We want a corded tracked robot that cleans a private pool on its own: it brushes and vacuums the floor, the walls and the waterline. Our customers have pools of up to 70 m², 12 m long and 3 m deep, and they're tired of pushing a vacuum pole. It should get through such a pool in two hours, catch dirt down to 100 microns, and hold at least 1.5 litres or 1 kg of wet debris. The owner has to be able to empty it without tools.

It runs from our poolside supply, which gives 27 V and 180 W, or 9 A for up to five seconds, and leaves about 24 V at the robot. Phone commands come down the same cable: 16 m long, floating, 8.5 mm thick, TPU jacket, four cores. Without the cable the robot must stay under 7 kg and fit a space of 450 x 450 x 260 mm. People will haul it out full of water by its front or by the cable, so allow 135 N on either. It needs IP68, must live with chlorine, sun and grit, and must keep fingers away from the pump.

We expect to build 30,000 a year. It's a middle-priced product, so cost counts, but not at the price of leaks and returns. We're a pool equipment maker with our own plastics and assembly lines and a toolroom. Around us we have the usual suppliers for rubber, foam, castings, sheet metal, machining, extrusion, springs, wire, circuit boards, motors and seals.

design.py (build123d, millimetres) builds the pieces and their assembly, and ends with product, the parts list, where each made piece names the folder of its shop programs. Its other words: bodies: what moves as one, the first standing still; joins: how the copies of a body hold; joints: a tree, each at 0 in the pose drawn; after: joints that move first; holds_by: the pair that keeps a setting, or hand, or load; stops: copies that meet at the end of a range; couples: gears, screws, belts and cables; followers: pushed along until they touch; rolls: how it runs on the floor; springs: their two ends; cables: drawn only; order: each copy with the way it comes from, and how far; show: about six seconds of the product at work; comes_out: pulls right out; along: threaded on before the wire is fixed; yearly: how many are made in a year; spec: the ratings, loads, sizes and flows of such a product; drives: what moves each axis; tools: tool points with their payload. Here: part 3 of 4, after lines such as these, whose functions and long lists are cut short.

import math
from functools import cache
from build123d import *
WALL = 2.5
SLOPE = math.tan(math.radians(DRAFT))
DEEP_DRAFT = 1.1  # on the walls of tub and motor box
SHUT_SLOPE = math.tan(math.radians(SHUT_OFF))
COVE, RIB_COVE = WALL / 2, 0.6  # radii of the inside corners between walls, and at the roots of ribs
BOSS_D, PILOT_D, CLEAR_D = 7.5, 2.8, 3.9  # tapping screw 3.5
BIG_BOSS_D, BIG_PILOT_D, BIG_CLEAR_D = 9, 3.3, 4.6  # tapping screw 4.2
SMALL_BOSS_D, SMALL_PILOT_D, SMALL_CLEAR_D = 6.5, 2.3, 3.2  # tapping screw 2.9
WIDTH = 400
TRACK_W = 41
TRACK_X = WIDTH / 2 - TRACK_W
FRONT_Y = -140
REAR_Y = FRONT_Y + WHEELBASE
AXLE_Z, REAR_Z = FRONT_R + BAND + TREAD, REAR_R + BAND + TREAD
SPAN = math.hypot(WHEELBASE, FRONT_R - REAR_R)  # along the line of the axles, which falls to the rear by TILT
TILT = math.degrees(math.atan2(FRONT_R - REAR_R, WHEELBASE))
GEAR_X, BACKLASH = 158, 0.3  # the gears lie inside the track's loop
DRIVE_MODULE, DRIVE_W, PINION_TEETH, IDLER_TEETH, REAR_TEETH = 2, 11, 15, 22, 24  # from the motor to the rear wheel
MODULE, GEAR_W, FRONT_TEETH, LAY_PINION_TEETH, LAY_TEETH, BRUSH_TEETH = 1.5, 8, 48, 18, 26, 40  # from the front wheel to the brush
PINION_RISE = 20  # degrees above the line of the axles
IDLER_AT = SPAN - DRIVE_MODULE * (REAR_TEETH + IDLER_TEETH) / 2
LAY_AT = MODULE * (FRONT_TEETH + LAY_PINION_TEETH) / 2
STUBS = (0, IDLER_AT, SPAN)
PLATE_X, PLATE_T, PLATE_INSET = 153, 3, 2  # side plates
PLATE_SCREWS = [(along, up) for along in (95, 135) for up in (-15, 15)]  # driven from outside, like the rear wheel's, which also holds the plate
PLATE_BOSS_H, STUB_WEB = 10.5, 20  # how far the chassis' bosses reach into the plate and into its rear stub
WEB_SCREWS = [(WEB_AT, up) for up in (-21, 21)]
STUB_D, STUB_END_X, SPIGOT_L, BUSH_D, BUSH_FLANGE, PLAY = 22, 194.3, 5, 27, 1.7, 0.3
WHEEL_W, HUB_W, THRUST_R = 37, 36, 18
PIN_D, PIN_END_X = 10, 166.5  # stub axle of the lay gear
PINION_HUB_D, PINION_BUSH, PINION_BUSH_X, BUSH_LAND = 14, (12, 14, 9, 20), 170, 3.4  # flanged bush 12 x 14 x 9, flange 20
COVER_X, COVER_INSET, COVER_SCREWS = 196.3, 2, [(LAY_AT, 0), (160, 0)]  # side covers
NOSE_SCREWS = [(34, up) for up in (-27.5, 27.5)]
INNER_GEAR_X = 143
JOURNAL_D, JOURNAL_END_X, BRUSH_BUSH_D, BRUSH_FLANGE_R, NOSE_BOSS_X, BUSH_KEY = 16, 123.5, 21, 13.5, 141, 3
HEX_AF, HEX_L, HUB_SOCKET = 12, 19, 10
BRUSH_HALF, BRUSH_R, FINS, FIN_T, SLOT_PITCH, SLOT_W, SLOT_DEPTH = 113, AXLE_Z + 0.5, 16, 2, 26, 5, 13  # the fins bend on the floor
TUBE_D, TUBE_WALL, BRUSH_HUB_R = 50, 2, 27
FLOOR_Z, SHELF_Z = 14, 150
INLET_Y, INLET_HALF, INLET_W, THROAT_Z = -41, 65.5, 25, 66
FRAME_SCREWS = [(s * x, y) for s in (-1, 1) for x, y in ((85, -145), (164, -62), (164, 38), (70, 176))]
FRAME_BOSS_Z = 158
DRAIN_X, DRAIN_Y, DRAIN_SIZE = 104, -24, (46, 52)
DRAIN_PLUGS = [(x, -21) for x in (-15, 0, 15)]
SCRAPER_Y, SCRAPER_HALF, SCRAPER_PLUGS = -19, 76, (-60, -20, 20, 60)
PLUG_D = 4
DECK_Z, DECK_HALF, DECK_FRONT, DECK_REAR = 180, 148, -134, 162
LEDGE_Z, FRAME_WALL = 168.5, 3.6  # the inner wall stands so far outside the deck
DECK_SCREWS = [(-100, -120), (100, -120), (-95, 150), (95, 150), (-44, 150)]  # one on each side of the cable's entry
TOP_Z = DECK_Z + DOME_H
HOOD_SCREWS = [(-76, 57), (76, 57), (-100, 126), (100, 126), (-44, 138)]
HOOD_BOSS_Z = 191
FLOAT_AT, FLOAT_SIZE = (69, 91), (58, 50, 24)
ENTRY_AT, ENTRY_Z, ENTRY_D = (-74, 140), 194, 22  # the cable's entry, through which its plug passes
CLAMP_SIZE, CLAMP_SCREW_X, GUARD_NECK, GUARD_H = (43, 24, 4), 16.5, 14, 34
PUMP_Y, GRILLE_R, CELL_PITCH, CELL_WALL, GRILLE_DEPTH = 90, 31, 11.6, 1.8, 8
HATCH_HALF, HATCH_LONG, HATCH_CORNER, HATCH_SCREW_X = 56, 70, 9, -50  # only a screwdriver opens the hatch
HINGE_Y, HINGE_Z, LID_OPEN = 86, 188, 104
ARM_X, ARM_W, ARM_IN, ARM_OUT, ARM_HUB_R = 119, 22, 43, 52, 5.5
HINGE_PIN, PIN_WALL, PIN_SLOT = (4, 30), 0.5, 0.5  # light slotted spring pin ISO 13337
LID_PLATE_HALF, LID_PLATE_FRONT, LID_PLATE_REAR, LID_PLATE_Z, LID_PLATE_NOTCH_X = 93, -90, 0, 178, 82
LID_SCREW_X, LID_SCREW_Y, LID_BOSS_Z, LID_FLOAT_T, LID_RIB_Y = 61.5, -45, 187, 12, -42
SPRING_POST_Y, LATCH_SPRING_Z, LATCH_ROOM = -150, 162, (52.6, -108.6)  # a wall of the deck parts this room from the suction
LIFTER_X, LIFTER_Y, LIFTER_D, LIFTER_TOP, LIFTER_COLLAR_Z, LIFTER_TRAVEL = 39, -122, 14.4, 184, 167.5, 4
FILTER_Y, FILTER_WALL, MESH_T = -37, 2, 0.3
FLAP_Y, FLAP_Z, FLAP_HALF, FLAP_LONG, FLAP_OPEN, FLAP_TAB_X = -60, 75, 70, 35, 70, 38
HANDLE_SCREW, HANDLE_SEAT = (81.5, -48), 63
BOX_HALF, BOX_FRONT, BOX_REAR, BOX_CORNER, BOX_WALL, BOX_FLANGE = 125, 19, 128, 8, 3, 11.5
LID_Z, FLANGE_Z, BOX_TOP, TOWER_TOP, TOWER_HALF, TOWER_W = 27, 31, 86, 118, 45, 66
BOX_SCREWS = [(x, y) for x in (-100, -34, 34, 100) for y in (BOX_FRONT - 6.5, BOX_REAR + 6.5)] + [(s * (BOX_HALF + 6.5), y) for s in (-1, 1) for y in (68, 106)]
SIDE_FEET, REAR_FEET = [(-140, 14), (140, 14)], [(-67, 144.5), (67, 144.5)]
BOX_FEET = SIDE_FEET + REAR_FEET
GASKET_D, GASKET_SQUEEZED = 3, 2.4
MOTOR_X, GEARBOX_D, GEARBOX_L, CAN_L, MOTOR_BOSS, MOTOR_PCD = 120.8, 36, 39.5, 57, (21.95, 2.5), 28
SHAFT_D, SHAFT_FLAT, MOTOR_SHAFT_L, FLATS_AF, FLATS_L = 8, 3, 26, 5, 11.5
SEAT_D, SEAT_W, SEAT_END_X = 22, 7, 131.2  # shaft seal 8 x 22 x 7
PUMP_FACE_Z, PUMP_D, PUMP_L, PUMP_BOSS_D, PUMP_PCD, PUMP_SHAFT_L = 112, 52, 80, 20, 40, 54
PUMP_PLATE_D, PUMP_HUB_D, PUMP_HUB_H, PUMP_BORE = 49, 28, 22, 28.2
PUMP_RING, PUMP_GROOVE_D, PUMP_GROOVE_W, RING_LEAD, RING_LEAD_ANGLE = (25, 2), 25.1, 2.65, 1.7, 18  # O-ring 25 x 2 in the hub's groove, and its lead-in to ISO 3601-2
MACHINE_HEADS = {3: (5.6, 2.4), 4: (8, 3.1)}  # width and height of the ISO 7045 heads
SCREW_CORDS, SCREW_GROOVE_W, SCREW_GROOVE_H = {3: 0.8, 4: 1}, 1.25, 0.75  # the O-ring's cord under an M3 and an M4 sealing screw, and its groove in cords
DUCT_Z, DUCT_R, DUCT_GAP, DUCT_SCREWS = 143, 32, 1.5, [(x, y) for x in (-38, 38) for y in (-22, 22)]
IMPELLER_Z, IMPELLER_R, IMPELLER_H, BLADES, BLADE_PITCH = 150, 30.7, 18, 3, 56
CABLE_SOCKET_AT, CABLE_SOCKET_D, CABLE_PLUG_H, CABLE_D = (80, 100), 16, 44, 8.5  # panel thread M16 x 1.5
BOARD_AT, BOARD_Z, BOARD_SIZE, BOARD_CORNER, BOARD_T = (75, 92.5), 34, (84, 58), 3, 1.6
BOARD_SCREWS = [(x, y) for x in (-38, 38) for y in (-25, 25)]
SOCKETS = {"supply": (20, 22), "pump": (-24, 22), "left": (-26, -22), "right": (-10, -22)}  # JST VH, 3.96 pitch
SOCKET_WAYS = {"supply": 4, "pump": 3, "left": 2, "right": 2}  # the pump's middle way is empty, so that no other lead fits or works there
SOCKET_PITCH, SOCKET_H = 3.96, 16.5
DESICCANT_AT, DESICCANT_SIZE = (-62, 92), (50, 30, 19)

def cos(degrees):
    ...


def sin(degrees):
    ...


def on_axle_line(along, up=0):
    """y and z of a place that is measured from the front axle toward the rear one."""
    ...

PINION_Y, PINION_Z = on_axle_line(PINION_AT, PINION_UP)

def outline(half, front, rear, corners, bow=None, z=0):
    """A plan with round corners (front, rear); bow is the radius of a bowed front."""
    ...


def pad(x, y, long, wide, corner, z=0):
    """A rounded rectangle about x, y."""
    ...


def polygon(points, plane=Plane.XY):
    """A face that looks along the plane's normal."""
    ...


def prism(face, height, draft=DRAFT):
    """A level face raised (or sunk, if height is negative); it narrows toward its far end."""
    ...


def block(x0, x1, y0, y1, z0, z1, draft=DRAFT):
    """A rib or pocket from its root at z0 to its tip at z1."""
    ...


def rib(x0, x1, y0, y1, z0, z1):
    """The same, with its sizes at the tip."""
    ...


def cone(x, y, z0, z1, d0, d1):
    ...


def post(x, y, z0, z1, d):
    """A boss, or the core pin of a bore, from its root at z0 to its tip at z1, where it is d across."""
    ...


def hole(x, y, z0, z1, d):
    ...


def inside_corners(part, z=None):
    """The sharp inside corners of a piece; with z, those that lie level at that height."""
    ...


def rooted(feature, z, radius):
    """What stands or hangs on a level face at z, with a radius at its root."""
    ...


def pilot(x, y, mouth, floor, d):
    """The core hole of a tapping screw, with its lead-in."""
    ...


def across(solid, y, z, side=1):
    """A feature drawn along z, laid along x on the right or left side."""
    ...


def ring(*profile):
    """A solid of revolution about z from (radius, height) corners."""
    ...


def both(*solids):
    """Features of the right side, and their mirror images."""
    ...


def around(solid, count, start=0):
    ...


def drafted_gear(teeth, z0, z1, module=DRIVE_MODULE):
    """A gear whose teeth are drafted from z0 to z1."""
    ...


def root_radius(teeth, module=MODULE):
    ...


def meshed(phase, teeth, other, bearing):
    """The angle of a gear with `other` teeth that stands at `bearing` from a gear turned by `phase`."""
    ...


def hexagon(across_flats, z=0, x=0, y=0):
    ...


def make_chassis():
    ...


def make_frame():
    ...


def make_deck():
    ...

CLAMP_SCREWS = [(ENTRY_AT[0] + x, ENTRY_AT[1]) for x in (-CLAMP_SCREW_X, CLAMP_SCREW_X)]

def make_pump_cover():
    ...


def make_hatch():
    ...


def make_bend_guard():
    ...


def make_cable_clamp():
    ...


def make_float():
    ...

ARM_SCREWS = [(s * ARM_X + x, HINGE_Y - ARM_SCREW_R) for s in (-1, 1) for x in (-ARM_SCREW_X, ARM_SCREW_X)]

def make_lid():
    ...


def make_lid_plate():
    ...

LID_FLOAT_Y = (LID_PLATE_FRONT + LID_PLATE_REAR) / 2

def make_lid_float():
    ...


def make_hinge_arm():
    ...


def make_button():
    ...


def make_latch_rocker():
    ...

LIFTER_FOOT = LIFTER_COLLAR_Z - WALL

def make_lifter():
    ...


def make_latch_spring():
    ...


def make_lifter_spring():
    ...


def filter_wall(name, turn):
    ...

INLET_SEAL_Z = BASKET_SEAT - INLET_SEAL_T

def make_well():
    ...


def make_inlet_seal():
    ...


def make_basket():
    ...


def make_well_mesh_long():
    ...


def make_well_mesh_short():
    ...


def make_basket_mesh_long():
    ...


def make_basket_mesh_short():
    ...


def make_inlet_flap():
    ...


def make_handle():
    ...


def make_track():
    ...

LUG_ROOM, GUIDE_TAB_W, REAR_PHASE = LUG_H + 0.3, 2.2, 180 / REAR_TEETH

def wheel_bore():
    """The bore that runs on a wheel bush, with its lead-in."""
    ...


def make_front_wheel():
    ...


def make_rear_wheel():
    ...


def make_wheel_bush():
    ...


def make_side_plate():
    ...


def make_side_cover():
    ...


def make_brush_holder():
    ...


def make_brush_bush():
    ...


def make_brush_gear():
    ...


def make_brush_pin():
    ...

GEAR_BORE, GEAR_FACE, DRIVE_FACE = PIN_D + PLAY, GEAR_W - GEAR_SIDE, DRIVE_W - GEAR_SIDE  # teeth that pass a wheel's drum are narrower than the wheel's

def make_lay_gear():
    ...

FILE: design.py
@cache
def make_idler():
    hub, rim = BUSH_D / 2 + 2.3, root_radius(IDLER_TEETH, DRIVE_MODULE) - 2
    with BuildPart() as idler:  # it runs on a wheel bush
        add(drafted_gear(IDLER_TEETH, 0, DRIVE_FACE))
        add(cone(0, 0, DRIVE_FACE - 1, HUB_W, 2 * hub + 0.2, 2 * hub - 0.4))
        add([ring((hub, 0), (rim, 0), (rim - 0.1, DRIVE_FACE - WALL), (hub + 0.1, DRIVE_FACE - WALL)), wheel_bore()], mode=Mode.SUBTRACT)
    return idler.part


def flatted(d, flats, z0, z1):
    """A core pin with a flat on +x and on -x, with its sizes at the tip, z0."""
    return post(0, 0, z1, z0, d) & rib(-flats / 2, flats / 2, -d, d, z1, z0)


PINION_TIP, PINION_SOCKET = MOTOR_X + MOTOR_SHAFT_L - FLATS_L - GEAR_X + 0.5, MOTOR_X + MOTOR_SHAFT_L - GEAR_X + 0.5


@cache
def make_pinion():
    shoulder = PINION_BUSH_X - GEAR_X - 1 - PLAY
    end = shoulder + PINION_BUSH[2] + 1
    with BuildPart() as pinion:  # it rests on the motor's shaft at one end and in the side cover's bush at the other, and may tilt a little on both
        add(drafted_gear(PINION_TEETH, DRIVE_FACE, 0))
        add([post(0, 0, 0, PINION_TIP, PINION_HUB_D - 0.5), hole(0, 0, DRIVE_FACE, shoulder, PINION_HUB_D), post(0, 0, shoulder, end, PINION_BUSH[0] - 0.4)])
        chamfer(pinion.edges().group_by(Axis.Z)[0] + pinion.edges().group_by(Axis.Z)[-1], 0.6)
        add(ring((7.2, DRIVE_FACE), (10, DRIVE_FACE), (9.9, WALL), (7.3, WALL)), mode=Mode.SUBTRACT)
        add(post(0, 0, end + 1, PINION_SOCKET, 7), mode=Mode.SUBTRACT)
        add(flatted(SHAFT_D + 0.1, FLATS_AF + 0.1, PINION_SOCKET, PINION_TIP - 1), mode=Mode.SUBTRACT)
    return pinion.part


TUBE_KEY, TUBE_KEY_H = 3, 1.8  # two keys run along the tube's bore
SLEEVE_KEY, SLEEVE_KEY_H = 2, 1  # over each, a rib of the sleeve lies in a groove of the tube

@cache
def make_brush_sleeve():
    root = TUBE_D / 2 + 2
    with BuildPart() as sleeve:
        with BuildSketch():
            Circle(root)
            with PolarLocations(0, FINS):
                Polygon((root - 1, -FIN_T / 2 - 0.2), (BRUSH_R, 0.2 - FIN_T / 2), (BRUSH_R, FIN_T / 2 - 0.2), (root - 1, FIN_T / 2 + 0.2), align=None)
            Circle(0.98 * TUBE_D / 2, mode=Mode.SUBTRACT)  # it is stretched over the tube
            with PolarLocations(TUBE_D / 2, 2):
                Rectangle(2 * SLEEVE_KEY_H - 0.2, SLEEVE_KEY - 0.2)
        extrude(amount=BRUSH_HALF, both=True)
        slots = []
        for fin in range(FINS):  # the slots are staggered from fin to fin
            for k in range(-4, 5 - fin % 2):
                z = (k + fin % 2 / 2) * SLOT_PITCH
                slots.append(block(BRUSH_R - SLOT_DEPTH, BRUSH_R + 1, -2, 2, z - SLOT_W / 2, z + SLOT_W / 2, 0).rotate(Axis.Z, 360 * fin / FINS))
        add(slots, mode=Mode.SUBTRACT)
    return sleeve.part


def make_brush_tube():
    bore = TUBE_D / 2 - TUBE_WALL
    with BuildPart() as tube:
        with BuildSketch():
            Circle(TUBE_D / 2)
            Circle(bore, mode=Mode.SUBTRACT)
            with PolarLocations(bore, 2):
                Rectangle(2 * TUBE_KEY_H, TUBE_KEY)
            with PolarLocations(TUBE_D / 2, 2):
                Rectangle(2 * SLEEVE_KEY_H, SLEEVE_KEY, mode=Mode.SUBTRACT)
        extrude(amount=BRUSH_HALF, both=True)
    return tube.part


@cache
def make_brush_hub():
    end, plug, r = JOURNAL_END_X - BRUSH_HALF - 0.2, -16, TUBE_D / 2 - TUBE_WALL - PLAY
    with BuildPart() as hub:
        add(ring((0, -HUB_SOCKET), (9, -HUB_SOCKET), (9.1, 0), (r - 2.3, 0), (r - 2.1, plug), (r - 0.7, plug), (r - 0.2, plug + 1), (r, 0), (BRUSH_HUB_R, 0), (BRUSH_HUB_R - 0.2, end + 0.7),
                 (BRUSH_HUB_R - 2.3, end + 0.7), (BRUSH_HUB_R - 2.5, WALL), (9.1, WALL), (9, end), (0, end)))
        corners = inside_corners(hub.part).sort_by(lambda edge: abs(edge.radius - r))
        fillet(corners[1:], COVE)
        fillet(inside_corners(hub.part), PLAY)  # no more than the tube's end clears
        add(around(block(r - 4, r + 1, -TUBE_KEY / 2 - 0.25, TUBE_KEY / 2 + 0.25, plug - 1, 0), 2), mode=Mode.SUBTRACT)
        add(prism(hexagon(HEX_AF + 0.25, end + 0.5), -end - HUB_SOCKET - 1), mode=Mode.SUBTRACT)
    return hub.part


def pull_plug(x, y):
    """A rubber stud with a head, pulled through the chassis' floor."""
    return ring((0, -0.5), (PLUG_D / 2, -0.5), (PLUG_D / 2, WALL), (2.7, WALL), (2.7, WALL + 0.6), (1.2, WALL + 3.5), (0, WALL + 3.5)).translate((x, y, 0))


@cache
def make_drain_flap():
    with BuildPart() as flap:  # suction draws it shut; it falls open when the robot is lifted out
        add(prism(pad(0, 0, *DRAIN_SIZE, 4), -1.5, 0))
        add([pull_plug(x, y) for x, y in DRAIN_PLUGS])
    return flap.part


@cache
def make_scraper():
    with BuildPart() as scraper:  # it keeps the suction at the floor
        add(prism(pad(0, 0, 2 * SCRAPER_HALF, 11, 2), -2, 0))
        add(block(2 - SCRAPER_HALF, SCRAPER_HALF - 2, -5, -3, -1, 2 - FLOOR_Z, 2))
        add([block(x - 0.9, x + 0.9, -7, -1, 1 - FLOOR_Z, -4, 1) for x in range(-60, 61, 15)], mode=Mode.SUBTRACT)
        add([pull_plug(x, 0) for x in SCRAPER_PLUGS])
    return scraper.part


# ================================================================ the sealed motor unit
TONGUE_Z = LID_Z + GASKET_SQUEEZED
CEILING = BOX_TOP - BOX_WALL
ROOF_Z, ROOF_TOP = TOWER_TOP - BOX_WALL, TOWER_TOP + 1.4  # under and over the tower's roof, where the pump's screws pass
MOTOR_SCREWS = [(MOTOR_PCD / 2 * cos(a), MOTOR_PCD / 2 * sin(a)) for a in range(45, 360, 90)]
PUMP_SCREWS = [(PUMP_PCD / 2 * cos(a), PUMP_PCD / 2 * sin(a)) for a in range(0, 360, 90)]
MOTOR_SCREW_HOLE, PUMP_SCREW_HOLE = 3.2, 4.3


def box_plan(grow, z):
    """The plan of the box's wall where it meets the gasket, grown outward."""
    return outline(BOX_HALF + grow, BOX_FRONT - grow, BOX_REAR + grow, BOX_CORNER + grow, z=z)


def box_body(depth):
    """The box with its tower for the pump motor, depth under its outer face; a room reaches past the rim."""
    with BuildPart() as body:
        add(prism(box_plan(-depth, TONGUE_Z - depth), BOX_TOP - TONGUE_Z, DEEP_DRAFT))
        fillet(body.edges().group_by(Axis.Z)[-1], 4.5 - depth)
        add(prism(pad(0, PUMP_Y, 2 * (TOWER_HALF - depth), TOWER_W - 2 * depth, 10 - depth, BOX_TOP - 8), TOWER_TOP - depth - BOX_TOP + 8))
        fillet(inside_corners(body.part), BOX_WALL / 2)
        fillet(body.edges().group_by(Axis.Z)[-1], BOX_WALL / 2)
    return body.part


def motor_lands():
    """Each gearbox seats on two lands that are square to its shaft."""
    return both(*[block(MOTOR_X, BOX_HALF - 2.2, PINION_Y + y - 3, PINION_Y + y + 3, CEILING + 1, PINION_Z - 14, 0) for y, _ in MOTOR_SCREWS[:2]])


@cache
def make_motor_box():
    flange, face = FLANGE_Z + BOX_WALL, BOX_HALF - 2.2
    with BuildPart() as seat:  # one bore centres the gearbox and holds its seal; the motor's screws pass through four lobes
        add([cone(0, 0, face, SEAT_END_X, SEAT_D + 6, SEAT_D + 5.6), *(post(x, y, face, SEAT_END_X, 7) for x, y in MOTOR_SCREWS)])
    with BuildPart() as bores:
        add(ring((0, MOTOR_X - 1), (SEAT_D / 2, MOTOR_X - 1), (SEAT_D / 2, SEAT_END_X - 0.6), (SEAT_D / 2 + 0.2, SEAT_END_X), (0, SEAT_END_X)))
        add([hole(x, y, MOTOR_X - 1, SEAT_END_X, MOTOR_SCREW_HOLE) for x, y in MOTOR_SCREWS])
    with BuildPart() as gland:  # the pump plate's O-ring slides in greased, over a lead-in with rounded edges
        r, mouth = PUMP_BORE / 2, PUMP_BORE / 2 + RING_LEAD * math.tan(math.radians(RING_LEAD_ANGLE))
        with BuildSketch(Plane.XZ) as section:
            Polygon((0, ROOF_Z - 1), (mouth + 1, ROOF_Z - 1), (mouth + 1, ROOF_Z), (mouth, ROOF_Z), (r, ROOF_Z + RING_LEAD), (r, ROOF_TOP), (0, ROOF_TOP), align=None)
            fillet([v for v in section.vertices() if r - 0.01 < v.X < mouth + 0.01 and v.Y < ROOF_TOP - 0.01], 0.3)
        revolve(axis=Axis.Z)
    with BuildPart() as box:
        add(box_body(0))
        add(prism(box_plan(BOX_FLANGE, FLANGE_Z), BOX_WALL, 0))
        fillet(inside_corners(box.part, flange), BOX_WALL / 2)
        fillet(inside_corners(box.part, FLANGE_Z), 0.4)  # no more than the cover's groove clears
        feet = [pad(x - math.copysign(6, x), y, 23, 13, 5, FLANGE_Z) for x, y in SIDE_FEET] + [pad(x, y - 3.5, 13, 18, 5, FLANGE_Z) for x, y in REAR_FEET]
        add([prism(foot, BOX_WALL, 0) for foot in feet])
        add([rooted(post(x, y, flange - 1, FLANGE_Z + 12, BOSS_D), flange, RIB_COVE) for x, y in BOX_SCREWS])
        add([across(seat.part, PINION_Y, PINION_Z, side) for side in (-1, 1)])
        add(rooted(hole(0, PUMP_Y, TOWER_TOP - 1, ROOF_TOP, PUMP_PLATE_D + 1), TOWER_TOP, RIB_COVE))
        add([rooted(post(x, PUMP_Y + y, TOWER_TOP - 1, DUCT_Z, BOSS_D), TOWER_TOP, RIB_COVE) for x, y in DUCT_SCREWS])
        add([vane.translate((0, PUMP_Y, 0)) for vane in around(rib(24, 31.5, -0.8, 0.8, TOWER_TOP - 1, DUCT_Z), 16, 11.25)])  # they guide the water and keep fingers out
        add(box_body(BOX_WALL), mode=Mode.SUBTRACT)
        add(motor_lands())
        add(rib(DESICCANT_AT[0] - 0.9, DESICCANT_AT[0] + 0.9, DESICCANT_AT[1] - 12, BOX_REAR - 2.4, CEILING + 1, LID_Z + DESICCANT_SIZE[2]))  # keeps the desiccant in its fence
        fillet(inside_corners(box.part).filter_by(lambda edge: abs(edge.center().X - DESICCANT_AT[0]) < 2), RIB_COVE)
        add([across(bores.part, PINION_Y, PINION_Z, side) for side in (-1, 1)], mode=Mode.SUBTRACT)
        with Locations((0, PUMP_Y)):
            add(gland.part, mode=Mode.SUBTRACT)
            add([hole(x, y, ROOF_Z, ROOF_TOP, PUMP_SCREW_HOLE) for x, y in PUMP_SCREWS], mode=Mode.SUBTRACT)
        add(hole(*CABLE_SOCKET_AT, CEILING - 1, BOX_TOP + 1, CABLE_SOCKET_D + 0.2), mode=Mode.SUBTRACT)
        add([pilot(x, y, FLANGE_Z, FLANGE_Z + 13, PILOT_D) for x, y in BOX_SCREWS], mode=Mode.SUBTRACT)
        add([pilot(x, PUMP_Y + y, DUCT_Z, TOWER_TOP, PILOT_D) for x, y in DUCT_SCREWS], mode=Mode.SUBTRACT)
        add([hole(x, y, FLANGE_Z - 1, flange + 1, BIG_CLEAR_D) for x, y in BOX_FEET], mode=Mode.SUBTRACT)
    return box.part


BOARD_BOSSES = [(BOARD_AT[0] + x, BOARD_AT[1] + y) for x, y in BOARD_SCREWS]


@cache
def make_box_cover():
    under = LID_Z - BOX_WALL
    with BuildPart() as cover:
        add(prism(box_plan(BOX_FLANGE, under), BOX_WALL, 0))
        add(prism(box_plan(2.5, LID_Z - 1), FLANGE_Z - LID_Z + 1))
        add(prism(box_plan(0.4, FLANGE_Z + 1), LID_Z - FLANGE_Z - 1), mode=Mode.SUBTRACT)  # the gasket's groove
        add(prism(box_plan(-BOX_WALL - 0.4, LID_Z - 1), FLANGE_Z - LID_Z + 1))
        add(prism(box_plan(-BOX_WALL - 2.4, FLANGE_Z + 1), LID_Z - FLANGE_Z - 1), mode=Mode.SUBTRACT)
        add([post(x, y, LID_Z - 1, FLANGE_Z, 8.6) for x, y in BOX_SCREWS] + [post(x, y, LID_Z - 1, BOARD_Z, SMALL_BOSS_D) for x, y in BOARD_BOSSES])
        add([rib(x - 0.9, x + 0.9, BOX_FRONT + 4.5, BOX_REAR - 4.5, LID_Z - 1, FLANGE_Z - 0.5) for x in (-96, -28, 28, 72)])
        add([rib(25 * k - 13.5, 25 * k - 11.5, BOX_FRONT - 2, BOX_REAR + 2, under + 1, under - 4) for k in range(-4, 6)])  # against the water's pressure
        add(prism(pad(*DESICCANT_AT, DESICCANT_SIZE[0] + 4, DESICCANT_SIZE[1] + 4, 7, LID_Z - 1), 9))
        add(prism(pad(*DESICCANT_AT, DESICCANT_SIZE[0] + 0.4, DESICCANT_SIZE[1] + 0.4, 5, LID_Z + 9), -9), mode=Mode.SUBTRACT)
        add([hole(x, y, under - 1, FLANGE_Z + 1, CLEAR_D) for x, y in BOX_SCREWS], mode=Mode.SUBTRACT)
        add([pilot(x, y, BOARD_Z, under + 1.6, SMALL_PILOT_D) for x, y in BOARD_BOSSES], mode=Mode.SUBTRACT)
    return cover.part


@cache
def make_gasket():
    path = box_plan(-BOX_WALL / 2, 0).outer_wire()
    with BuildPart() as gasket:
        with BuildSketch(Plane(path @ 0, z_dir=path % 0)):
            Circle(GASKET_D / 2)
        sweep(path=path)
    return gasket.part


PUMP_PLATE_T, PUMP_PILOT_D, PUMP_SEAT_Z, EDGE_BREAK = ROOF_Z - PUMP_FACE_Z, PUMP_BOSS_D + 0.05, PUMP_HUB_H - 2 * SEAT_W - 1, 0.6
PUMP_GROOVE_Z = PUMP_PLATE_T + RING_LEAD - 0.1


def make_pump_plate():
    plate, hub, seat, pilot_r, c = PUMP_PLATE_D / 2, PUMP_HUB_D / 2, SEAT_D / 2, PUMP_PILOT_D / 2, EDGE_BREAK
    with BuildPart() as part:  # its bore centres the motor on two greased seals, and its hub stands in the flow and cools the motor
        add(ring((pilot_r + c, 0), (plate - c, 0), (plate, c), (plate, PUMP_PLATE_T), (hub, PUMP_PLATE_T), (hub, PUMP_HUB_H - 2 * c), (hub - c, PUMP_HUB_H),
                 (seat + c / 2, PUMP_HUB_H), (seat, PUMP_HUB_H - c), (seat, PUMP_SEAT_Z), (pilot_r, PUMP_SEAT_Z), (pilot_r, c)))
        add(ring(*zip((hub + 1, PUMP_GROOVE_D / 2, PUMP_GROOVE_D / 2, hub + 1), sorted(2 * (PUMP_GROOVE_Z, PUMP_GROOVE_Z + PUMP_GROOVE_W)))), mode=Mode.SUBTRACT)
        add([hole(x, y, -1, PUMP_PLATE_T + 1, PUMP_SCREW_HOLE) for x, y in PUMP_SCREWS], mode=Mode.SUBTRACT)
    return part.part


def duct_wall(depth):
    """The duct as a solid, depth under its outer face."""
    r, top = DUCT_R + 2 - depth, TOP_Z - GRILLE_DEPTH - DUCT_GAP - DUCT_Z
    with BuildPart() as body:
        with BuildSketch(Plane.XZ):
            with BuildLine():
                Polyline((r + 0.1, 8 - depth), (r - 0.5, top + depth), (0, top + depth), (0, -depth), (r + 4.5 + depth, -depth))
                TangentArc((r + 0.1, 8 - depth), (r + 4.5 + depth, -depth), tangent=(0.012, -1))
            make_face()
        revolve(axis=Axis.Z)
    return body.part


@cache
def make_duct():
    with BuildPart() as duct:
        add(duct_wall(0))
        with BuildSketch():
            for x, y in DUCT_SCREWS:
                with Locations((0.9 * x, 0.9 * y)):
                    SlotCenterToCenter(0.2 * math.hypot(x, y), 11, rotation=math.degrees(math.atan2(y, x)))
        extrude(amount=WALL)
        add(duct_wall(2), mode=Mode.SUBTRACT)
        add([hole(x, y, -1, WALL + 1, CLEAR_D) for x, y in DUCT_SCREWS], mode=Mode.SUBTRACT)
    return duct.part


BLADE_SPAN, BLADE_T, HUB_R = 92, 2.6, 7.2
PUMP_SHAFT_TOP = PUMP_FACE_Z + PUMP_SHAFT_L


def sector(r, a0, a1, z):
    ends = [Vector(r * cos(a), r * sin(a), z) for a in (a0, (a0 + a1) / 2, a1)]
    return Face(Wire([Edge.make_line((0, 0, z), ends[0]), Edge.make_three_point_arc(*ends), Edge.make_line(ends[2], (0, 0, z))]))


def helicoid(r, a0, a1):
    """A sector screwed upward at the blades' pitch, right-handed."""
    face = sector(r, a0, a1, -3) - Face(Wire.make_circle(HUB_R - 1.5, Plane.XY.offset(-3)))
    return Solid.extrude_linear_with_rotation(face.faces()[0], (0, 0, 0), (0, 0, IMPELLER_H + 6), 360 * (IMPELLER_H + 6) / BLADE_PITCH)


BLADE_ARC, BLADE_START = 360 * BLADE_T / BLADE_PITCH, -31


def blade_sweep(a0, a1):
    """What a blade covers between two screw faces. It is left-handed: turning anticlockwise, seen from above, it lifts the water, whose drag tightens the screw."""
    return (helicoid(IMPELLER_R + 1, BLADE_START + a0, BLADE_START + a1) & prism(sector(IMPELLER_R, 0, BLADE_SPAN, -1), IMPELLER_H + 2, 0)).mirror(Plane.XZ)


@cache
def under_blade():
    """The room under a blade's middle and past its tip; it leans outside and at its high end, where the mould shuts."""
    room = helicoid(IMPELLER_R + 6, BLADE_START, BLADE_START + 125) & cone(0, 0, -1, IMPELLER_H, 2 * (IMPELLER_R + 4), 2 * (IMPELLER_R + 2))
    end = Plane((0, 0, (BLADE_SPAN - BLADE_START) * BLADE_PITCH / 360 - 3), z_dir=(-sin(BLADE_SPAN), cos(BLADE_SPAN), SHUT_SLOPE))
    return room.split(Plane.XZ, Keep.BOTTOM).split(end, Keep.BOTTOM).mirror(Plane.XZ)


@cache
def make_impeller():
    seat, top = PUMP_SHAFT_TOP - IMPELLER_Z, IMPELLER_H + 0.5
    with BuildPart() as impeller:
        add(post(0, 0, 0, top, 2 * (HUB_R - SLOPE * top)))
        add(around(blade_sweep(-BLADE_ARC / 2, BLADE_ARC / 2) + (cone(0, 0, 0, top, 2 * HUB_R + 0.6, 2 * HUB_R + 1.2) & under_blade()), BLADES))  # under each blade the hub is drafted the other way
        add(post(0, 0, -1, seat, SHAFT_D + 0.15) - rib(SHAFT_FLAT + 0.07 + SLOPE * seat, 6, -6, 6, seat + 1, 2), mode=Mode.SUBTRACT)
        add(hole(0, 0, seat - 1, top + 1, 4.3), mode=Mode.SUBTRACT)
    return impeller.part


def make_board():
    with BuildPart() as board:
        with BuildSketch():
            RectangleRounded(*BOARD_SIZE, BOARD_CORNER)
            with Locations(*BOARD_SCREWS):
                Circle(SMALL_CLEAR_D / 2, mode=Mode.SUBTRACT)
            for name, place in SOCKETS.items():
                with Locations(place), GridLocations(SOCKET_PITCH, 0, SOCKET_WAYS[name], 1):
                    Circle(1.7 / 2, mode=Mode.SUBTRACT)
        extrude(amount=BOARD_T)
    return board.part


# ================================================================ bought parts
def make_gearbox():
    with BuildPart() as box:
        add(hole(0, 0, -GEARBOX_L, 0, GEARBOX_D))
        chamfer(box.edges().filter_by(GeomType.CIRCLE), 0.4)
        add(hole(0, 0, 0, MOTOR_BOSS[1], MOTOR_BOSS[0]))
        chamfer(box.edges().group_by(Axis.Z)[-1], 0.4)
        add([hole(0, 0, -7, 3, SHAFT_D + 0.2), *(hole(x, y, -7, 1, 3) for x, y in MOTOR_SCREWS)], mode=Mode.SUBTRACT)
    return box.part


def make_drive_motor():
    end = -GEARBOX_L - CAN_L
    with BuildPart() as motor:
        add(hole(0, 0, end, -GEARBOX_L, GEARBOX_D - 0.2))
        fillet(motor.edges().group_by(Axis.Z)[0], 1)
        add([hole(0, 0, end - 2, end, 11.5), *both(block(11.5, 12, -1.6, 1.6, end - 6, end + 1, 0))])  # rear bearing and terminals
    return motor.part


def make_gearbox_shaft():
    r, flat, start = SHAFT_D / 2, FLATS_AF / 2, MOTOR_SHAFT_L - FLATS_L
    with BuildPart() as shaft:  # the tip and the run-out of the flats slope, so that the seal's lip slides on unharmed
        add(ring((0, -7), (r, -7), (r, MOTOR_SHAFT_L - 2), (r - 0.7, MOTOR_SHAFT_L), (0, MOTOR_SHAFT_L)))
        cut = polygon([(r, start - 3.5), (r + 1, start - 3.5), (r + 1, MOTOR_SHAFT_L), (flat, MOTOR_SHAFT_L), (flat, start)], Plane.XZ.offset(r))
        add(both(Solid.extrude(cut, (0, SHAFT_D, 0))), mode=Mode.SUBTRACT)
    return shaft.part


def make_pump_motor():
    r = PUMP_D / 2
    with BuildPart() as motor:
        add(ring((0, -PUMP_L), (9, -PUMP_L), (9, 3 - PUMP_L), (r - 1, 3 - PUMP_L), (r, 4 - PUMP_L), (r, -1), (r - 1, 0), (PUMP_BOSS_D / 2, 0), (PUMP_BOSS_D / 2, 3), (0, 3)))
        add(both(block(r - 2, r + 4, -4, 4, 9 - PUMP_L, 17 - PUMP_L, 0)))  # brush holders, with the terminals
        add([hole(0, 0, 8 - PUMP_L, 4, SHAFT_D + 0.2), *(hole(x, y, -8, 1, 4) for x, y in PUMP_SCREWS)], mode=Mode.SUBTRACT)
    return motor.part


def make_pump_shaft():
    with BuildPart() as shaft:
        add(hole(0, 0, 8 - PUMP_L, PUMP_SHAFT_L, SHAFT_D))
        chamfer(shaft.edges().group_by(Axis.Z)[-1], 0.6)
        add(block(SHAFT_FLAT, 6, -6, 6, PUMP_SHAFT_L - 14.2, PUMP_SHAFT_L + 1, 0), mode=Mode.SUBTRACT)
        add(hole(0, 0, PUMP_SHAFT_L - 10, PUMP_SHAFT_L + 1, 4), mode=Mode.SUBTRACT)
    return shaft.part


def make_shaft_seal():
    r, h, w = SHAFT_D / 2, (SEAT_D - SHAFT_D) / 2, SEAT_W
    case = [(0.93, 0), (1, 0.1), (1, 0.9), (0.93, 1), (0.76, 1), (0.72, 0.95), (0.72, 0.28)]
    lip = [(0.3, 0.28), (0.25, 0.42), (0.3, 0.56), (0.3, 0.76), (0.36, 0.8), (0.36, 0.88), (0.3, 0.95), (0.23, 0.95), (0, 0.72), (0.205, 0.28), (0.22, 0)]
    with BuildPart() as seal:
        add(ring(*[(r + a * h, b * w) for a, b in case], *[(r + a * w, b * w) for a, b in lip]))
    return seal.part


def make_pinion_bush():
    bore, outside, long, flange = PINION_BUSH
    with BuildPart() as bush:  # the origin is under the flange
        add(ring((bore / 2, 1 - long), (outside / 2 - 0.4, 1 - long), (outside / 2, 1.8 - long), (outside / 2, 0), (flange / 2, 0), (flange / 2, 1), (bore / 2 + 0.3, 1), (bore / 2, 0.7)))
    return bush.part


COUPLING_D, COUPLING_Z = 17, (5, 13)  # the thread between socket and plug


def make_cable_socket():
    r = CABLE_SOCKET_D / 2
    with BuildPart() as socket:  # the origin is on the wall, under the sealing ring
        add(ring((0, -9), (r - 0.7, -9), (r, -8.3), (r, 0), (10, 0), (10, 1), (COUPLING_D / 2, 1), (COUPLING_D / 2, COUPLING_Z[1]), (0, COUPLING_Z[1])))
        add(prism(hexagon(20, 1), 3, 0))
    return socket.part


def make_cable_plug():
    r = ENTRY_D / 2 - 0.5
    with BuildPart() as body:  # with its coupling nut; the origin is the socket's
        add(ring((COUPLING_D / 2, COUPLING_Z[0]), (r, COUPLING_Z[0]), (r, 19), (8, 20), (8, 34), (6, CABLE_PLUG_H), (0, CABLE_PLUG_H), (0, COUPLING_Z[1]), (COUPLING_D / 2, COUPLING_Z[1])))
        add(around(block(r - 0.7, r + 1, -0.8, 0.8, COUPLING_Z[0], 19, 0), 12), mode=Mode.SUBTRACT)
    return body.part


def make_socket_nut():
    with BuildPart() as nut:
        add(prism(hexagon(22), -5, 0))
        add(hole(0, 0, -6, 1, CABLE_SOCKET_D), mode=Mode.SUBTRACT)
    return nut.part


def plug(ways):
    with BuildPart() as part:  # header on the board, with its keyed plug
        add(block(-ways * SOCKET_PITCH / 2, ways * SOCKET_PITCH / 2, -4.8, 3.7, 0, SOCKET_H, 0))
        add(block(-2, 2, 3.7, 5.7, 5, SOCKET_H - 2, 0))
    return part.part


def make_desiccant():
    with BuildPart() as bag:
        add(prism(pad(0, 0, *DESICCANT_SIZE[:2], 6), DESICCANT_SIZE[2], 0))
        fillet(bag.edges().group_by(Axis.Z)[-1], 5)
    return bag.part


def pan_screw(d, long, head, high, point):
    """Pan head with a cross recess; the origin is under the head."""
    r = d / 2
    with BuildPart() as screw:
        add(ring((0, -long), (r - point * (0.5 if point > d / 2 else 0.7), -long), (r, point - long), (r, 0), (head / 2, 0), (head / 2, 0.55 * high), (0.33 * head, high), (0, high)))
        add(around(block(-0.28 * head, 0.28 * head, -0.06 * head, 0.06 * head, high + 0.1, 0.35 * high, 0), 4)[:2], mode=Mode.SUBTRACT)
    return screw.part


def make_tapping_screw(d, long):
    return pan_screw(d, long, 1.9 * d, 0.83 * d, 0.8 * d)


def make_machine_screw(d, long):
    return pan_screw(d, long, *MACHINE_HEADS[d], 0.12 * d)


def make_o_ring(bore, cord):
    with BuildPart() as o_ring:
        Torus((bore + cord) / 2, cord / 2)
    return o_ring.part


def make_sealing_screw(d, long):
    r, cord, high = d / 2, SCREW_CORDS[d], MACHINE_HEADS[d][1]
    with BuildPart() as screw:  # an ISO 7045 head, with a groove for an O-ring that seals on the wall round the hole
        add(make_machine_screw(d, long))
        add(ring((r / 4, 0), (1.2 * r, 0), (1.2 * r, high)))  # the recess tapers, and stays clear of the groove
        add(ring((r, 0), (r + SCREW_GROOVE_W * cord, 0), (r + SCREW_GROOVE_W * cord, SCREW_GROOVE_H * cord), (r, SCREW_GROOVE_H * cord)), mode=Mode.SUBTRACT)
    return screw.part


def make_screw_ring(d):
    cord = SCREW_CORDS[d]
    with BuildPart() as o_ring:  # the origin is its screw's
        with Locations((0, 0, SCREW_GROOVE_H * cord / 2)):
            Torus((d + cord) / 2, cord / 2)
    return o_ring.part


def make_hinge_pin():
    with BuildPart() as pin:
        add(hole(0, 0, 0, HINGE_PIN[1], HINGE_PIN[0]))
        chamfer(pin.edges().filter_by(GeomType.CIRCLE), PIN_WALL / 2)
        add(hole(0, 0, 0, HINGE_PIN[1], HINGE_PIN[0] - 2 * PIN_WALL), mode=Mode.SUBTRACT)
        add(block(-PIN_SLOT / 2, PIN_SLOT / 2, -HINGE_PIN[0], 0, 0, HINGE_PIN[1], 0), mode=Mode.SUBTRACT)
    return pin.part


# ================================================================ where everything stands
SIDES = (("left", -1), ("right", 1))
LID = Pos(0, HINGE_Y, HINGE_Z) * Rot(-LID_OPEN, 0, 0) * Pos(0, -HINGE_Y, -HINGE_Z)
UPWARD = Rot(180, 0, 0)  # a screw that is driven from below
LAY_PHASE = meshed(0, FRONT_TEETH, LAY_PINION_TEETH, 0)
BRUSH_PHASE = meshed(LAY_PHASE, LAY_TEETH, BRUSH_TEETH, 180) + 360 / BRUSH_TEETH
IDLER_PHASE = meshed(REAR_PHASE, REAR_TEETH, IDLER_TEETH, 180)


def axle(side, x, y, z=AXLE_Z, angle=0):
    """A place on the left (-1) or right (1) with z outward and x to the rear."""
    return Plane((side * x, y, z), x_dir=(0, 1, 0), z_dir=(side, 0, 0)).location * Rot(0, 0, angle)


def geared(side, x, along=0, angle=0):
    """A place on the line of the axles, with z outward and x along that line."""
    return axle(side, x, FRONT_Y, AXLE_Z, -side * TILT) * Pos(along, 0) * Rot(0, 0, angle)


def drive(side, x, turning=False):
    """A place on a track motor's axis; what turns has the pinion in mesh."""
    return axle(side, x, PINION_Y, PINION_Z, meshed(IDLER_PHASE, IDLER_TEETH, PINION_TEETH, 180 - side * PINION_RISE) - side * TILT if turning else 0)


def brush(side, x):
    return geared(side, x, 0, -side * BRUSH_PHASE)


if __name__ == "__main__":
    screw_42x13, screw_35x16, screw_35x13, screw_35x95, screw_29x95 = (make_tapping_screw(*size) for size in ((4.2, 13), (3.5, 16), (3.5, 13), (3.5, 9.5), (2.9, 9.5)))
    screw_m3, screw_m4, seal = make_sealing_screw(3, 16), make_sealing_screw(4, 14), make_shaft_seal()
    ring_m3, ring_m4 = make_screw_ring(3), make_screw_ring(4)
    sides, stubs = (-1, 1), [(s, along) for s in (-1, 1) for along in STUBS]
    pump, board = Pos(0, PUMP_Y, PUMP_FACE_Z), Pos(*BOARD_AT, BOARD_Z)
    assembly = Compound(children=[
        Pos() * make_chassis(),  # Chassis-1
        Pos() * make_frame(),  # Frame-1
        Pos() * make_deck(),  # Deck-1
        Pos() * make_pump_cover(),  # Pump cover-1
        Pos(0, PUMP_Y, TOP_Z) * make_hatch(),  # Grille hatch-1
        Pos(HATCH_SCREW_X, PUMP_Y, TOP_Z) * screw_35x95,  # Hatch screw-1
        Pos(*ENTRY_AT, ENTRY_Z) * Rot(0, 0, 90) * make_bend_guard(),  # Bend guard-1
        Pos(*ENTRY_AT, ENTRY_Z) * make_cable_clamp(),  # Cable clamp-1
        *[Pos(x, y, ENTRY_Z + CLAMP_SIZE[2]) * screw_35x13 for x, y in CLAMP_SCREWS],  # Clamp screw
        *[Pos(s * FLOAT_AT[0], FLOAT_AT[1], DECK_Z) * make_float() for s in sides],  # Float
        *[Pos(x, y, FRAME_BOSS_Z - WALL) * UPWARD * screw_35x13 for x, y in FRAME_SCREWS],  # Frame screw
        *[Pos(x, y, LEDGE_Z - WALL) * UPWARD * screw_35x95 for x, y in DECK_SCREWS],  # Deck screw
        *[Pos(x, y, HOOD_BOSS_Z - WALL) * UPWARD * screw_35x13 for x, y in HOOD_SCREWS],  # Pump cover screw
        LID * make_lid(),  # Lid-1
        LID * make_lid_plate(),  # Lid plate-1
        LID * Pos(0, LID_FLOAT_Y, LID_PLATE_Z + FILTER_WALL) * make_lid_float(),  # Lid float-1
        *[LID * Pos(s * LID_SCREW_X, LID_SCREW_Y, LID_BOSS_Z - FILTER_WALL) * UPWARD * screw_35x13 for s in sides],  # Lid plate screw
        *[Pos(s * ARM_X, HINGE_Y, HINGE_Z) * Rot(-90, 0, 0) * make_hinge_arm() for s in sides],  # Hinge arm
        *[axle(s, ARM_X - HINGE_PIN[1] / 2, HINGE_Y, HINGE_Z) * make_hinge_pin() for s in sides],  # Hinge pin
        *[LID * Pos(x, y, HINGE_Z - WALL) * UPWARD * screw_29x95 for x, y in ARM_SCREWS],  # Arm screw
        Pos() * make_button(),  # Button-1
        Pos() * make_latch_rocker(),  # Latch rocker-1
        Pos(0, SPRING_POST_Y, LATCH_SPRING_Z) * Rot(-90, 0, 0) * make_latch_spring(),  # Latch spring-1
        *[Pos(s * LIFTER_X, LIFTER_Y, LIFTER_FOOT) * make_lifter() for s in sides],  # Lifter
        *[Pos(s * LIFTER_X, LIFTER_Y, SHELF_Z) * make_lifter_spring() for s in sides],  # Lifter spring
        Pos() * make_well(),  # Well-1
        *[filter_wall("well long", turn) * make_well_mesh_long() for turn in (0, 180)],  # Well mesh long
        *[filter_wall("well short", turn) * make_well_mesh_short() for turn in (0, 180)],  # Well mesh short
        Pos(0, INLET_Y, INLET_SEAL_Z) * UPWARD * make_inlet_seal(),  # Inlet seal-1
        Pos() * make_basket(),  # Basket-1
        *[filter_wall("basket long", turn) * make_basket_mesh_long() for turn in (0, 180)],  # Basket mesh long
        *[filter_wall("basket short", turn) * make_basket_mesh_short() for turn in (0, 180)],  # Basket mesh short
        Pos(0, FLAP_Y, FLAP_Z) * make_inlet_flap(),  # Inlet flap-1
        Pos() * make_handle(),  # Handle-1
        *[Pos(s * HANDLE_SCREW[0], HANDLE_SCREW[1], HANDLE_SEAT + WALL) * screw_29x95 for s in sides],  # Handle screw
        *[Pos(s * DRAIN_X, DRAIN_Y, FLOOR_Z) * make_drain_flap() for s in sides],  # Drain flap
        Pos(0, SCRAPER_Y, FLOOR_Z) * make_scraper(),  # Scraper-1

        *[geared(s, PLATE_X) * make_side_plate() for s in sides],  # Side plate
        *[geared(s, PLATE_X + PLATE_BOSS_H + WALL) * Pos(x, y) * screw_42x13 for s in sides for x, y in PLATE_SCREWS],  # Side plate screw
        *[geared(s, PLATE_X) * make_brush_holder() for s in sides],  # Brush holder
        *[geared(s, PLATE_X + PLATE_T) * Pos(x, y) * screw_35x13 for s in sides for x, y in NOSE_SCREWS],  # Holder screw
        *[geared(s, NOSE_BOSS_X) * make_brush_bush() for s in sides],  # Brush bush
        brush(-1, INNER_GEAR_X) * make_brush_gear(),  # Brush gear-1
        brush(1, INNER_GEAR_X) * make_brush_pin(),  # Brush pin-1
        geared(-1, INNER_GEAR_X, LAY_AT, LAY_PHASE) * make_lay_gear(),  # Lay gear-1
        *[brush(s, BRUSH_HALF) * make_brush_hub() for s in sides],  # Brush hub
        brush(1, 0) * make_brush_tube(),  # Brush tube-1
        brush(1, 0) * make_brush_sleeve(),  # Brush sleeve-1
        *[geared(s, PLATE_X + PLATE_T, along) * make_wheel_bush() for s, along in stubs],  # Wheel bush
        *[geared(s, GEAR_X) * make_front_wheel() for s in sides],  # Front wheel
        *[geared(s, GEAR_X, SPAN) * make_rear_wheel() for s in sides],  # Rear wheel
        *[geared(s, STUB_END_X - SPIGOT_L + WALL, along) * screw_42x13 for s in sides for along in STUBS[:2]],  # Stub screw
        *[geared(s, STUB_END_X - SPIGOT_L + WALL, SPAN) * make_tapping_screw(4.2, 32) for s in sides],  # Rear wheel screw
        *[geared(s, TRACK_X) * make_track() for s in sides],  # Track
        *[geared(s, GEAR_X, IDLER_AT, IDLER_PHASE) * make_idler() for s in sides],  # Idler
        *[drive(s, GEAR_X, True) * make_pinion() for s in sides],  # Pinion
        *[geared(s, COVER_X) * make_side_cover() for s in sides],  # Side cover
        *[drive(s, PINION_BUSH_X) * UPWARD * make_pinion_bush() for s in sides],  # Pinion bush
        *[geared(s, x) * Pos(*at) * screw_42x13 for s in sides for x, places in ((PIN_END_X + WALL, COVER_SCREWS), (COVER_X, WEB_SCREWS)) for at in places],  # Side cover screw
        Pos() * make_motor_box(),  # Motor box-1
        Pos() * make_box_cover(),  # Box cover-1
        Pos(0, 0, LID_Z + GASKET_SQUEEZED / 2) * make_gasket(),  # Gasket-1
        *[Pos(x, y, LID_Z - BOX_WALL) * UPWARD * screw_35x16 for x, y in BOX_SCREWS],  # Box screw
        *[Pos(x, y, FLANGE_Z + BOX_WALL) * screw_42x13 for x, y in BOX_FEET],  # Foot screw
        *[drive(s, MOTOR_X) * make_gearbox() for s in sides],  # Gearbox
        *[drive(s, MOTOR_X) * make_drive_motor() for s in sides],  # Drive motor
        *[drive(s, MOTOR_X, True) * make_gearbox_shaft() for s in sides],  # Gearbox shaft
        *[drive(s, SEAT_END_X) * Pos(x, y) * screw_m3 for s in sides for x, y in MOTOR_SCREWS],  # Motor screw
        *[drive(s, SEAT_END_X) * Pos(x, y) * ring_m3 for s in sides for x, y in MOTOR_SCREWS],  # Motor screw ring
        *[drive(s, SEAT_END_X - SEAT_W - 0.6) * seal for s in sides],  # Shaft seal
        *[pump * Pos(0, 0, PUMP_SEAT_Z + k * SEAT_W) * seal for k in (0, 1)],  # Pump seal
        pump * make_pump_motor(),  # Pump motor-1
        pump * make_pump_shaft(),  # Pump shaft-1
        pump * make_pump_plate(),  # Pump plate-1
        pump * Pos(0, 0, PUMP_GROOVE_Z + PUMP_GROOVE_W / 2) * make_o_ring(*PUMP_RING),  # Pump ring-1
        *[Pos(x, PUMP_Y + y, ROOF_TOP) * screw_m4 for x, y in PUMP_SCREWS],  # Pump screw
        *[Pos(x, PUMP_Y + y, ROOF_TOP) * ring_m4 for x, y in PUMP_SCREWS],  # Pump screw ring
        Pos(0, PUMP_Y, IMPELLER_Z) * make_impeller(),  # Impeller-1
        Pos(0, PUMP_Y, IMPELLER_Z + IMPELLER_H + 0.5) * make_machine_screw(4, 10),  # Impeller screw-1
        Pos(0, PUMP_Y, DUCT_Z) * make_duct(),  # Duct-1
        *[Pos(x, PUMP_Y + y, DUCT_Z + WALL) * screw_35x13 for x, y in DUCT_SCREWS],  # Duct screw
        board * make_board(),  # Board-1
        *[board * Pos(x, y, BOARD_T) * screw_29x95 for x, y in BOARD_SCREWS],  # Board screw
        board * Pos(*SOCKETS["supply"], BOARD_T) * plug(SOCKET_WAYS["supply"]),  # Supply plug-1
        board * Pos(*SOCKETS["pump"], BOARD_T) * plug(SOCKET_WAYS["pump"]),  # Pump plug-1
        *[board * Pos(*SOCKETS[name], BOARD_T) * plug(SOCKET_WAYS[name]) for name, _ in SIDES],  # Motor plug
        Pos(*DESICCANT_AT, LID_Z) * make_desiccant(),  # Desiccant-1
        Pos(*CABLE_SOCKET_AT, BOX_TOP) * make_cable_socket(),  # Cable socket-1
        Pos(*CABLE_SOCKET_AT, BOX_TOP) * make_cable_plug(),  # Cable plug-1
        Pos(*CABLE_SOCKET_AT, CEILING) * make_socket_nut(),  # Socket nut-1
    ])


# ================================================================ the product
WHITE, PALE, GREY, DARK, BLACK = "#eceaea plastic", "#d6d0ce plastic", "#8f918f rubber", "#4b4c4c plastic", "black plastic"
GEAR_MOTOR = "planetary gear motor 36 mm, 24 V, 110 rpm, 1.5 N m, with a ground stainless shaft 8 x 26 and two flats"
PUMP_MOTOR = "brushed DC motor 52 x 80 mm, 24 V, 65 W, 2800 rpm, 0.22 N m, two ball bearings, thermal cut-out, hardened and ground stainless shaft 8"
SEAL = {"bought": "rotary shaft seal 8 x 22 x 7, type A, nbr, stainless spring", "material": "rubber NBR", "finish": "black rubber", "grams": 5.1}
GEARING = REAR_TEETH / PINION_TEETH
PUMP_SIDE = PUMP_D / 2 + 2
X, Y, Z = [1, 0, 0], [0, 1, 0], [0, 0, 1]
DOWN, FORE = [0, 0, -1], [0, -1, 0]
LID_UP = [0, sin(LID_OPEN), cos(LID_OPEN)]  # the open lid's outer normal
LID_DOWN = [-v for v in LID_UP]


def made(name, material, finish, **more):
    return {name: {"folder": name.lower().replace(" ", "_"), "material": material, "finish": finish, **more}}


def screws(size, *names):
    return {name: {"bought": size, "material": "stainless steel 316", "finish": "stainless steel"} for name in names}


def sealing_screw(name, d, pitch, long, grams):
    """A screw that passes the motor box's wall; it is sold with the ring in its groove."""
    sold = f"sealing screw M{d} x {long}, pan head with cross recess, A4, locking patch, with an EPDM O-ring {d} x {SCREW_CORDS[d]} under the head"
    return {name: {"bought": sold, "material": "stainless steel 316", "finish": "stainless steel", "grams": grams,
                   "threads": [{"male": True, "d": d, "pitch": pitch, "from": [0, 0, 0], "to": [0, 0, -long]}]},
            f"{name} ring": {"bought": sold, "material": "rubber EPDM", "finish": "black rubber"}}


def tapped(d, pitch, places, z0, z1):
    return [{"male": False, "d": d, "pitch": pitch, "from": [x, y, z0], "to": [x, y, z1]} for x, y in places]


def copies(name, first, last=None):
    return [f"{name}-{k}" for k in range(first, (last or first) + 1)]


def with_rings(name, first, last):
    return copies(name, first, last) + copies(f"{name} ring", first, last)


def put(names, way=None, travel=40, **more):
    step = {"put": [names] if isinstance(names, str) else names, **more}
    return {**step, "from": way, "travel": travel} if way else step


def wire(colour, *points, d=1.6):
    """A lead inside the frame; each point is a place and the lead's direction there."""
    return {"d": d, "finish": f"{colour} plastic", "through": [["frame", list(p[:3]), list(p[3:])] for p in points]}


def floating_cable(*points):
    return {**wire("#3f8fc4", *points, d=CABLE_D), "finish": "#3f8fc4 rubber"}


def terminal(side, way):
    """Where a lead ends on the rear (1) or front (-1) terminal of a track motor."""
    return (side * (MOTOR_X - GEARBOX_L - CAN_L - 3), PINION_Y + way * TERMINAL, PINION_Z + 1.5, 0, 0, -1)


def socket_pin(name, pin):
    """Where a lead leaves its plug, upward."""
    x, y = SOCKETS[name]
    return (BOARD_AT[0] + x + (pin - (SOCKET_WAYS[name] + 1) / 2) * SOCKET_PITCH, BOARD_AT[1] + y, BOARD_Z + BOARD_T + SOCKET_H, 0, 0, 1)


def supply_loop(lane):
    """The way of a core from its plug to the cable socket; the lanes lie side by side."""
    x, y, off = *CABLE_SOCKET_AT, 2 * lane
    return [(x + 22 + off, y - 4, 63, 0, -1, 0), (x + 11, y - 28 - off, 63, -1, 0, 0), (x - off, y - 12, 63, 0, 1, 0), (x - off, y, BOX_TOP - 9, 0, 0, 1)]


def motor_loop(lane):
    """The loop of a track motor's lead, over the right motor."""
    off, z = 2.5 * lane, CEILING - 7
    return [(63 + off, 52, z, 0.2, -1, 0), (56, 36 - off, z, -1, 0, 0), (49 - off, 50, z, 0, 1, 0), (34, 67.5 - off, z, -1, 0, 0)]


def track_joints(name, side):
    hinge = lambda joint, body, y, z, x=GEAR_X + GEAR_W / 2: {"name": f"{name} {joint}", "type": "hinge", "on": "frame", "moves": f"{name} {body}", "at": [side * x, y, z], "axis": X}
    middle = WIDTH / 2 - TRACK_W / 2
    return [hinge("track", "rear wheel", REAR_Y, REAR_Z, middle), hinge("front axle", "front wheel", FRONT_Y, AXLE_Z, middle), hinge("idler", "idler", *on_axle_line(IDLER_AT)),
            hinge("motor", "pinion", PINION_Y, PINION_Z)]


def track_couples(name, n):
    front, rear = f"Front wheel-{n}", f"Rear wheel-{n}"
    return [{"follows": f"{name} idler", "drive": f"{name} track", "ratio": -REAR_TEETH / IDLER_TEETH, "between": [f"Idler-{n}", rear]},
            {"follows": f"{name} motor", "drive": f"{name} idler", "ratio": -IDLER_TEETH / PINION_TEETH, "between": [f"Pinion-{n}", f"Idler-{n}"]},
            {"follows": f"{name} front axle", "drive": f"{name} track", "between": [front, rear], "belt": f"Track-{n}"}]


def motor_steps(side, n):
    out = [side, 0, 0]
    return [put([f"Gearbox-{n}", f"Drive motor-{n}", f"Gearbox shaft-{n}"], path=[[-side * (MOTOR_SHAFT_L + 2), 0, 0], [0, 0, -60]]),
            put(with_rings("Motor screw", 4 * n - 3, 4 * n), out), put(f"Shaft seal-{n}", out)]


def side_steps(name, side, n):
    out, gears = [side, 0, 0], ["Brush gear-1", "Lay gear-1"] if side < 0 else ["Brush pin-1"]
    return [{"group": f"{name} side", "steps": [put(f"Brush holder-{n}"), put(f"Brush bush-{n}", out), *[put(g, out, 70) for g in gears], put(f"Side plate-{n}", out),
                                                 put(copies("Holder screw", 2 * n - 1, 2 * n), out)]},
            put(f"@{name} side", out, 70), put(copies("Side plate screw", 4 * n - 3, 4 * n), out, 50)]


def wheel_steps(side, n):
    out, each = [side, 0, 0], lambda name, count: copies(name, count * (n - 1) + 1, count * n)
    return [put(each("Wheel bush", len(STUBS)), out, 50), put(f"Pinion-{n}", out, 70), put(f"Idler-{n}", out, 50), put([f"Front wheel-{n}", f"Rear wheel-{n}"], out, 50),
            put(f"Track-{n}", in_place="wound"),  # it is endless, and is stretched over the wheels
            {"group": f"cover {n}", "steps": [put(f"Side cover-{n}"), put(f"Pinion bush-{n}", [-side, 0, 0], 20)]}, put(f"@cover {n}", out),
            put([*each("Stub screw", 2), f"Rear wheel screw-{n}", *each("Side cover screw", 4)], out, 50)]


def meshes(name):
    return [f"{name} mesh {wall}-{n}" for wall in ("long", "short") for n in (1, 2)]


TERMINAL = 11.75  # of a track motor, from its axis
BOARD_PLUGS = ["Supply plug-1", "Pump plug-1", *copies("Motor plug", 1, 2)]
product = {
    "name": "Tracked pool cleaning robot",
    "yearly": 30000,
    "pieces": {
        **made("Chassis", "ABS", PALE), **made("Frame", "ASA", DARK), **made("Deck", "ASA", WHITE), **made("Pump cover", "ASA", WHITE),
        **made("Grille hatch", "ASA", WHITE), **made("Float", "foam", "white foam"),
        **made("Bend guard", "TPU", "#3f8fc4 rubber"), **made("Cable clamp", "PP-GF30", WHITE), **made("Inlet seal", "rubber EPDM", "black rubber"),
        **made("Lid", "ASA", "#dcdada plastic"), **made("Lid plate", "ASA", "#c9c7c7 plastic"), **made("Lid float", "foam", "white foam"), **made("Hinge arm", "PP-GF30", WHITE),
        **made("Button", "acetal (POM)", "#dcdada plastic"), **made("Latch rocker", "acetal (POM)", BLACK), **made("Lifter", "acetal (POM)", WHITE),
        **made("Latch spring", "stainless steel 304", "stainless steel"), **made("Lifter spring", "stainless steel 304", "stainless steel"),
        **made("Well", "PP", WHITE), **made("Well mesh long", "fabric", "#6e6c6c fabric"), **made("Well mesh short", "fabric", "#6e6c6c fabric"),
        **made("Basket", "PP", WHITE), **made("Basket mesh long", "fabric", "#b4b2b2 fabric"), **made("Basket mesh short", "fabric", "#b4b2b2 fabric"),
        **made("Inlet flap", "acetal (POM)", WHITE), **made("Handle", "acetal (POM)", WHITE), **made("Drain flap", "rubber EPDM", "black rubber"), **made("Scraper", "TPE", GREY),
        **made("Side plate", "PP-GF30", "#2e2f30 plastic"), **made("Side cover", "ASA", DARK), **made("Brush holder", "ASA", PALE), **made("Brush bush", "HDPE", WHITE),
        **made("Brush gear", "acetal (POM)", WHITE), **made("Brush pin", "acetal (POM)", WHITE), **made("Lay gear", "acetal (POM)", WHITE), **made("Brush hub", "acetal (POM)", "#d9d3c5 plastic"),
        **made("Brush tube", "PVC", "grey plastic"), **made("Brush sleeve", "TPE", "#7d7f7c rubber"),
        **made("Wheel bush", "HDPE", WHITE), **made("Front wheel", "acetal (POM)", PALE), **made("Rear wheel", "acetal (POM)", PALE), **made("Track", "TPU", GREY),
        **made("Idler", "acetal (POM)", WHITE), **made("Pinion", "acetal (POM)", WHITE),
        **made("Motor box", "PP-GF30", BLACK), **made("Box cover", "PP-GF30", BLACK), **made("Gasket", "rubber EPDM", "black rubber"),
        **made("Pump plate", "aluminium 6061-T6", "anodised aluminium"),
        **made("Impeller", "PP-GF30", "#7c7a68 plastic"), **made("Duct", "PP-GF30", BLACK), **made("Board", "FR4", "green"),
        "Gearbox": {"bought": GEAR_MOTOR, "material": "steel and zinc", "finish": "steel", "grams": 182, "threads": tapped(3, 0.5, MOTOR_SCREWS, 0, -7)},
        "Drive motor": {"bought": GEAR_MOTOR, "material": "zinc steel", "finish": "grey zinc steel", "grams": 215},
        "Gearbox shaft": {"bought": GEAR_MOTOR, "material": "stainless steel 316", "finish": "stainless steel", "grams": 12},
        "Pump motor": {"bought": PUMP_MOTOR, "material": "steel", "finish": "blackened steel", "grams": 600, "threads": tapped(4, 0.7, PUMP_SCREWS, 0, -8)},
        "Pump shaft": {"bought": PUMP_MOTOR, "material": "stainless steel 17-4PH, 45 HRC", "finish": "stainless steel", "grams": 48, "threads": tapped(4, 0.7, [(0, 0)], PUMP_SHAFT_L, PUMP_SHAFT_L - 10)},
        "Shaft seal": SEAL, "Pump seal": SEAL,
        "Pump ring": {"bought": "ORING 25x2", "material": "rubber EPDM", "finish": "black rubber"},
        "Pinion bush": {"bought": "flanged plain bush 12 x 14 x 9, flange 20, plastic", "material": "filled pa6 with solid lubricant", "finish": "dark grey plastic", "grams": 0.77},
        "Cable socket": {"bought": "sealed panel socket M16 x 1.5, 4 poles, 10 A, IP68, with O-ring and leads", "material": "pa6", "finish": BLACK, "grams": 9,
                         "threads": [{"male": True, "d": d, "pitch": pitch, "from": [0, 0, z0], "to": [0, 0, z1]} for d, pitch, z0, z1 in ((CABLE_SOCKET_D, 1.5, 0, -9), (COUPLING_D, 1, *COUPLING_Z))]},
        "Cable plug": {"bought": "keyed cable plug with coupling nut and cord grip, 4 poles, 10 A, IP68", "material": "pa6", "finish": BLACK, "grams": 13, "threads": tapped(COUPLING_D, 1, [(0, 0)], *COUPLING_Z)},
        "Socket nut": {"bought": "nylon locknut M16 x 1.5", "material": "pa6", "finish": BLACK, "grams": 1.3, "threads": tapped(CABLE_SOCKET_D, 1.5, [(0, 0)], 0, -5)},
        "Supply plug": {"bought": "JST VH header and keyed plug, 4 ways, 10 A", "material": "pa6", "finish": "white plastic", "grams": 3},
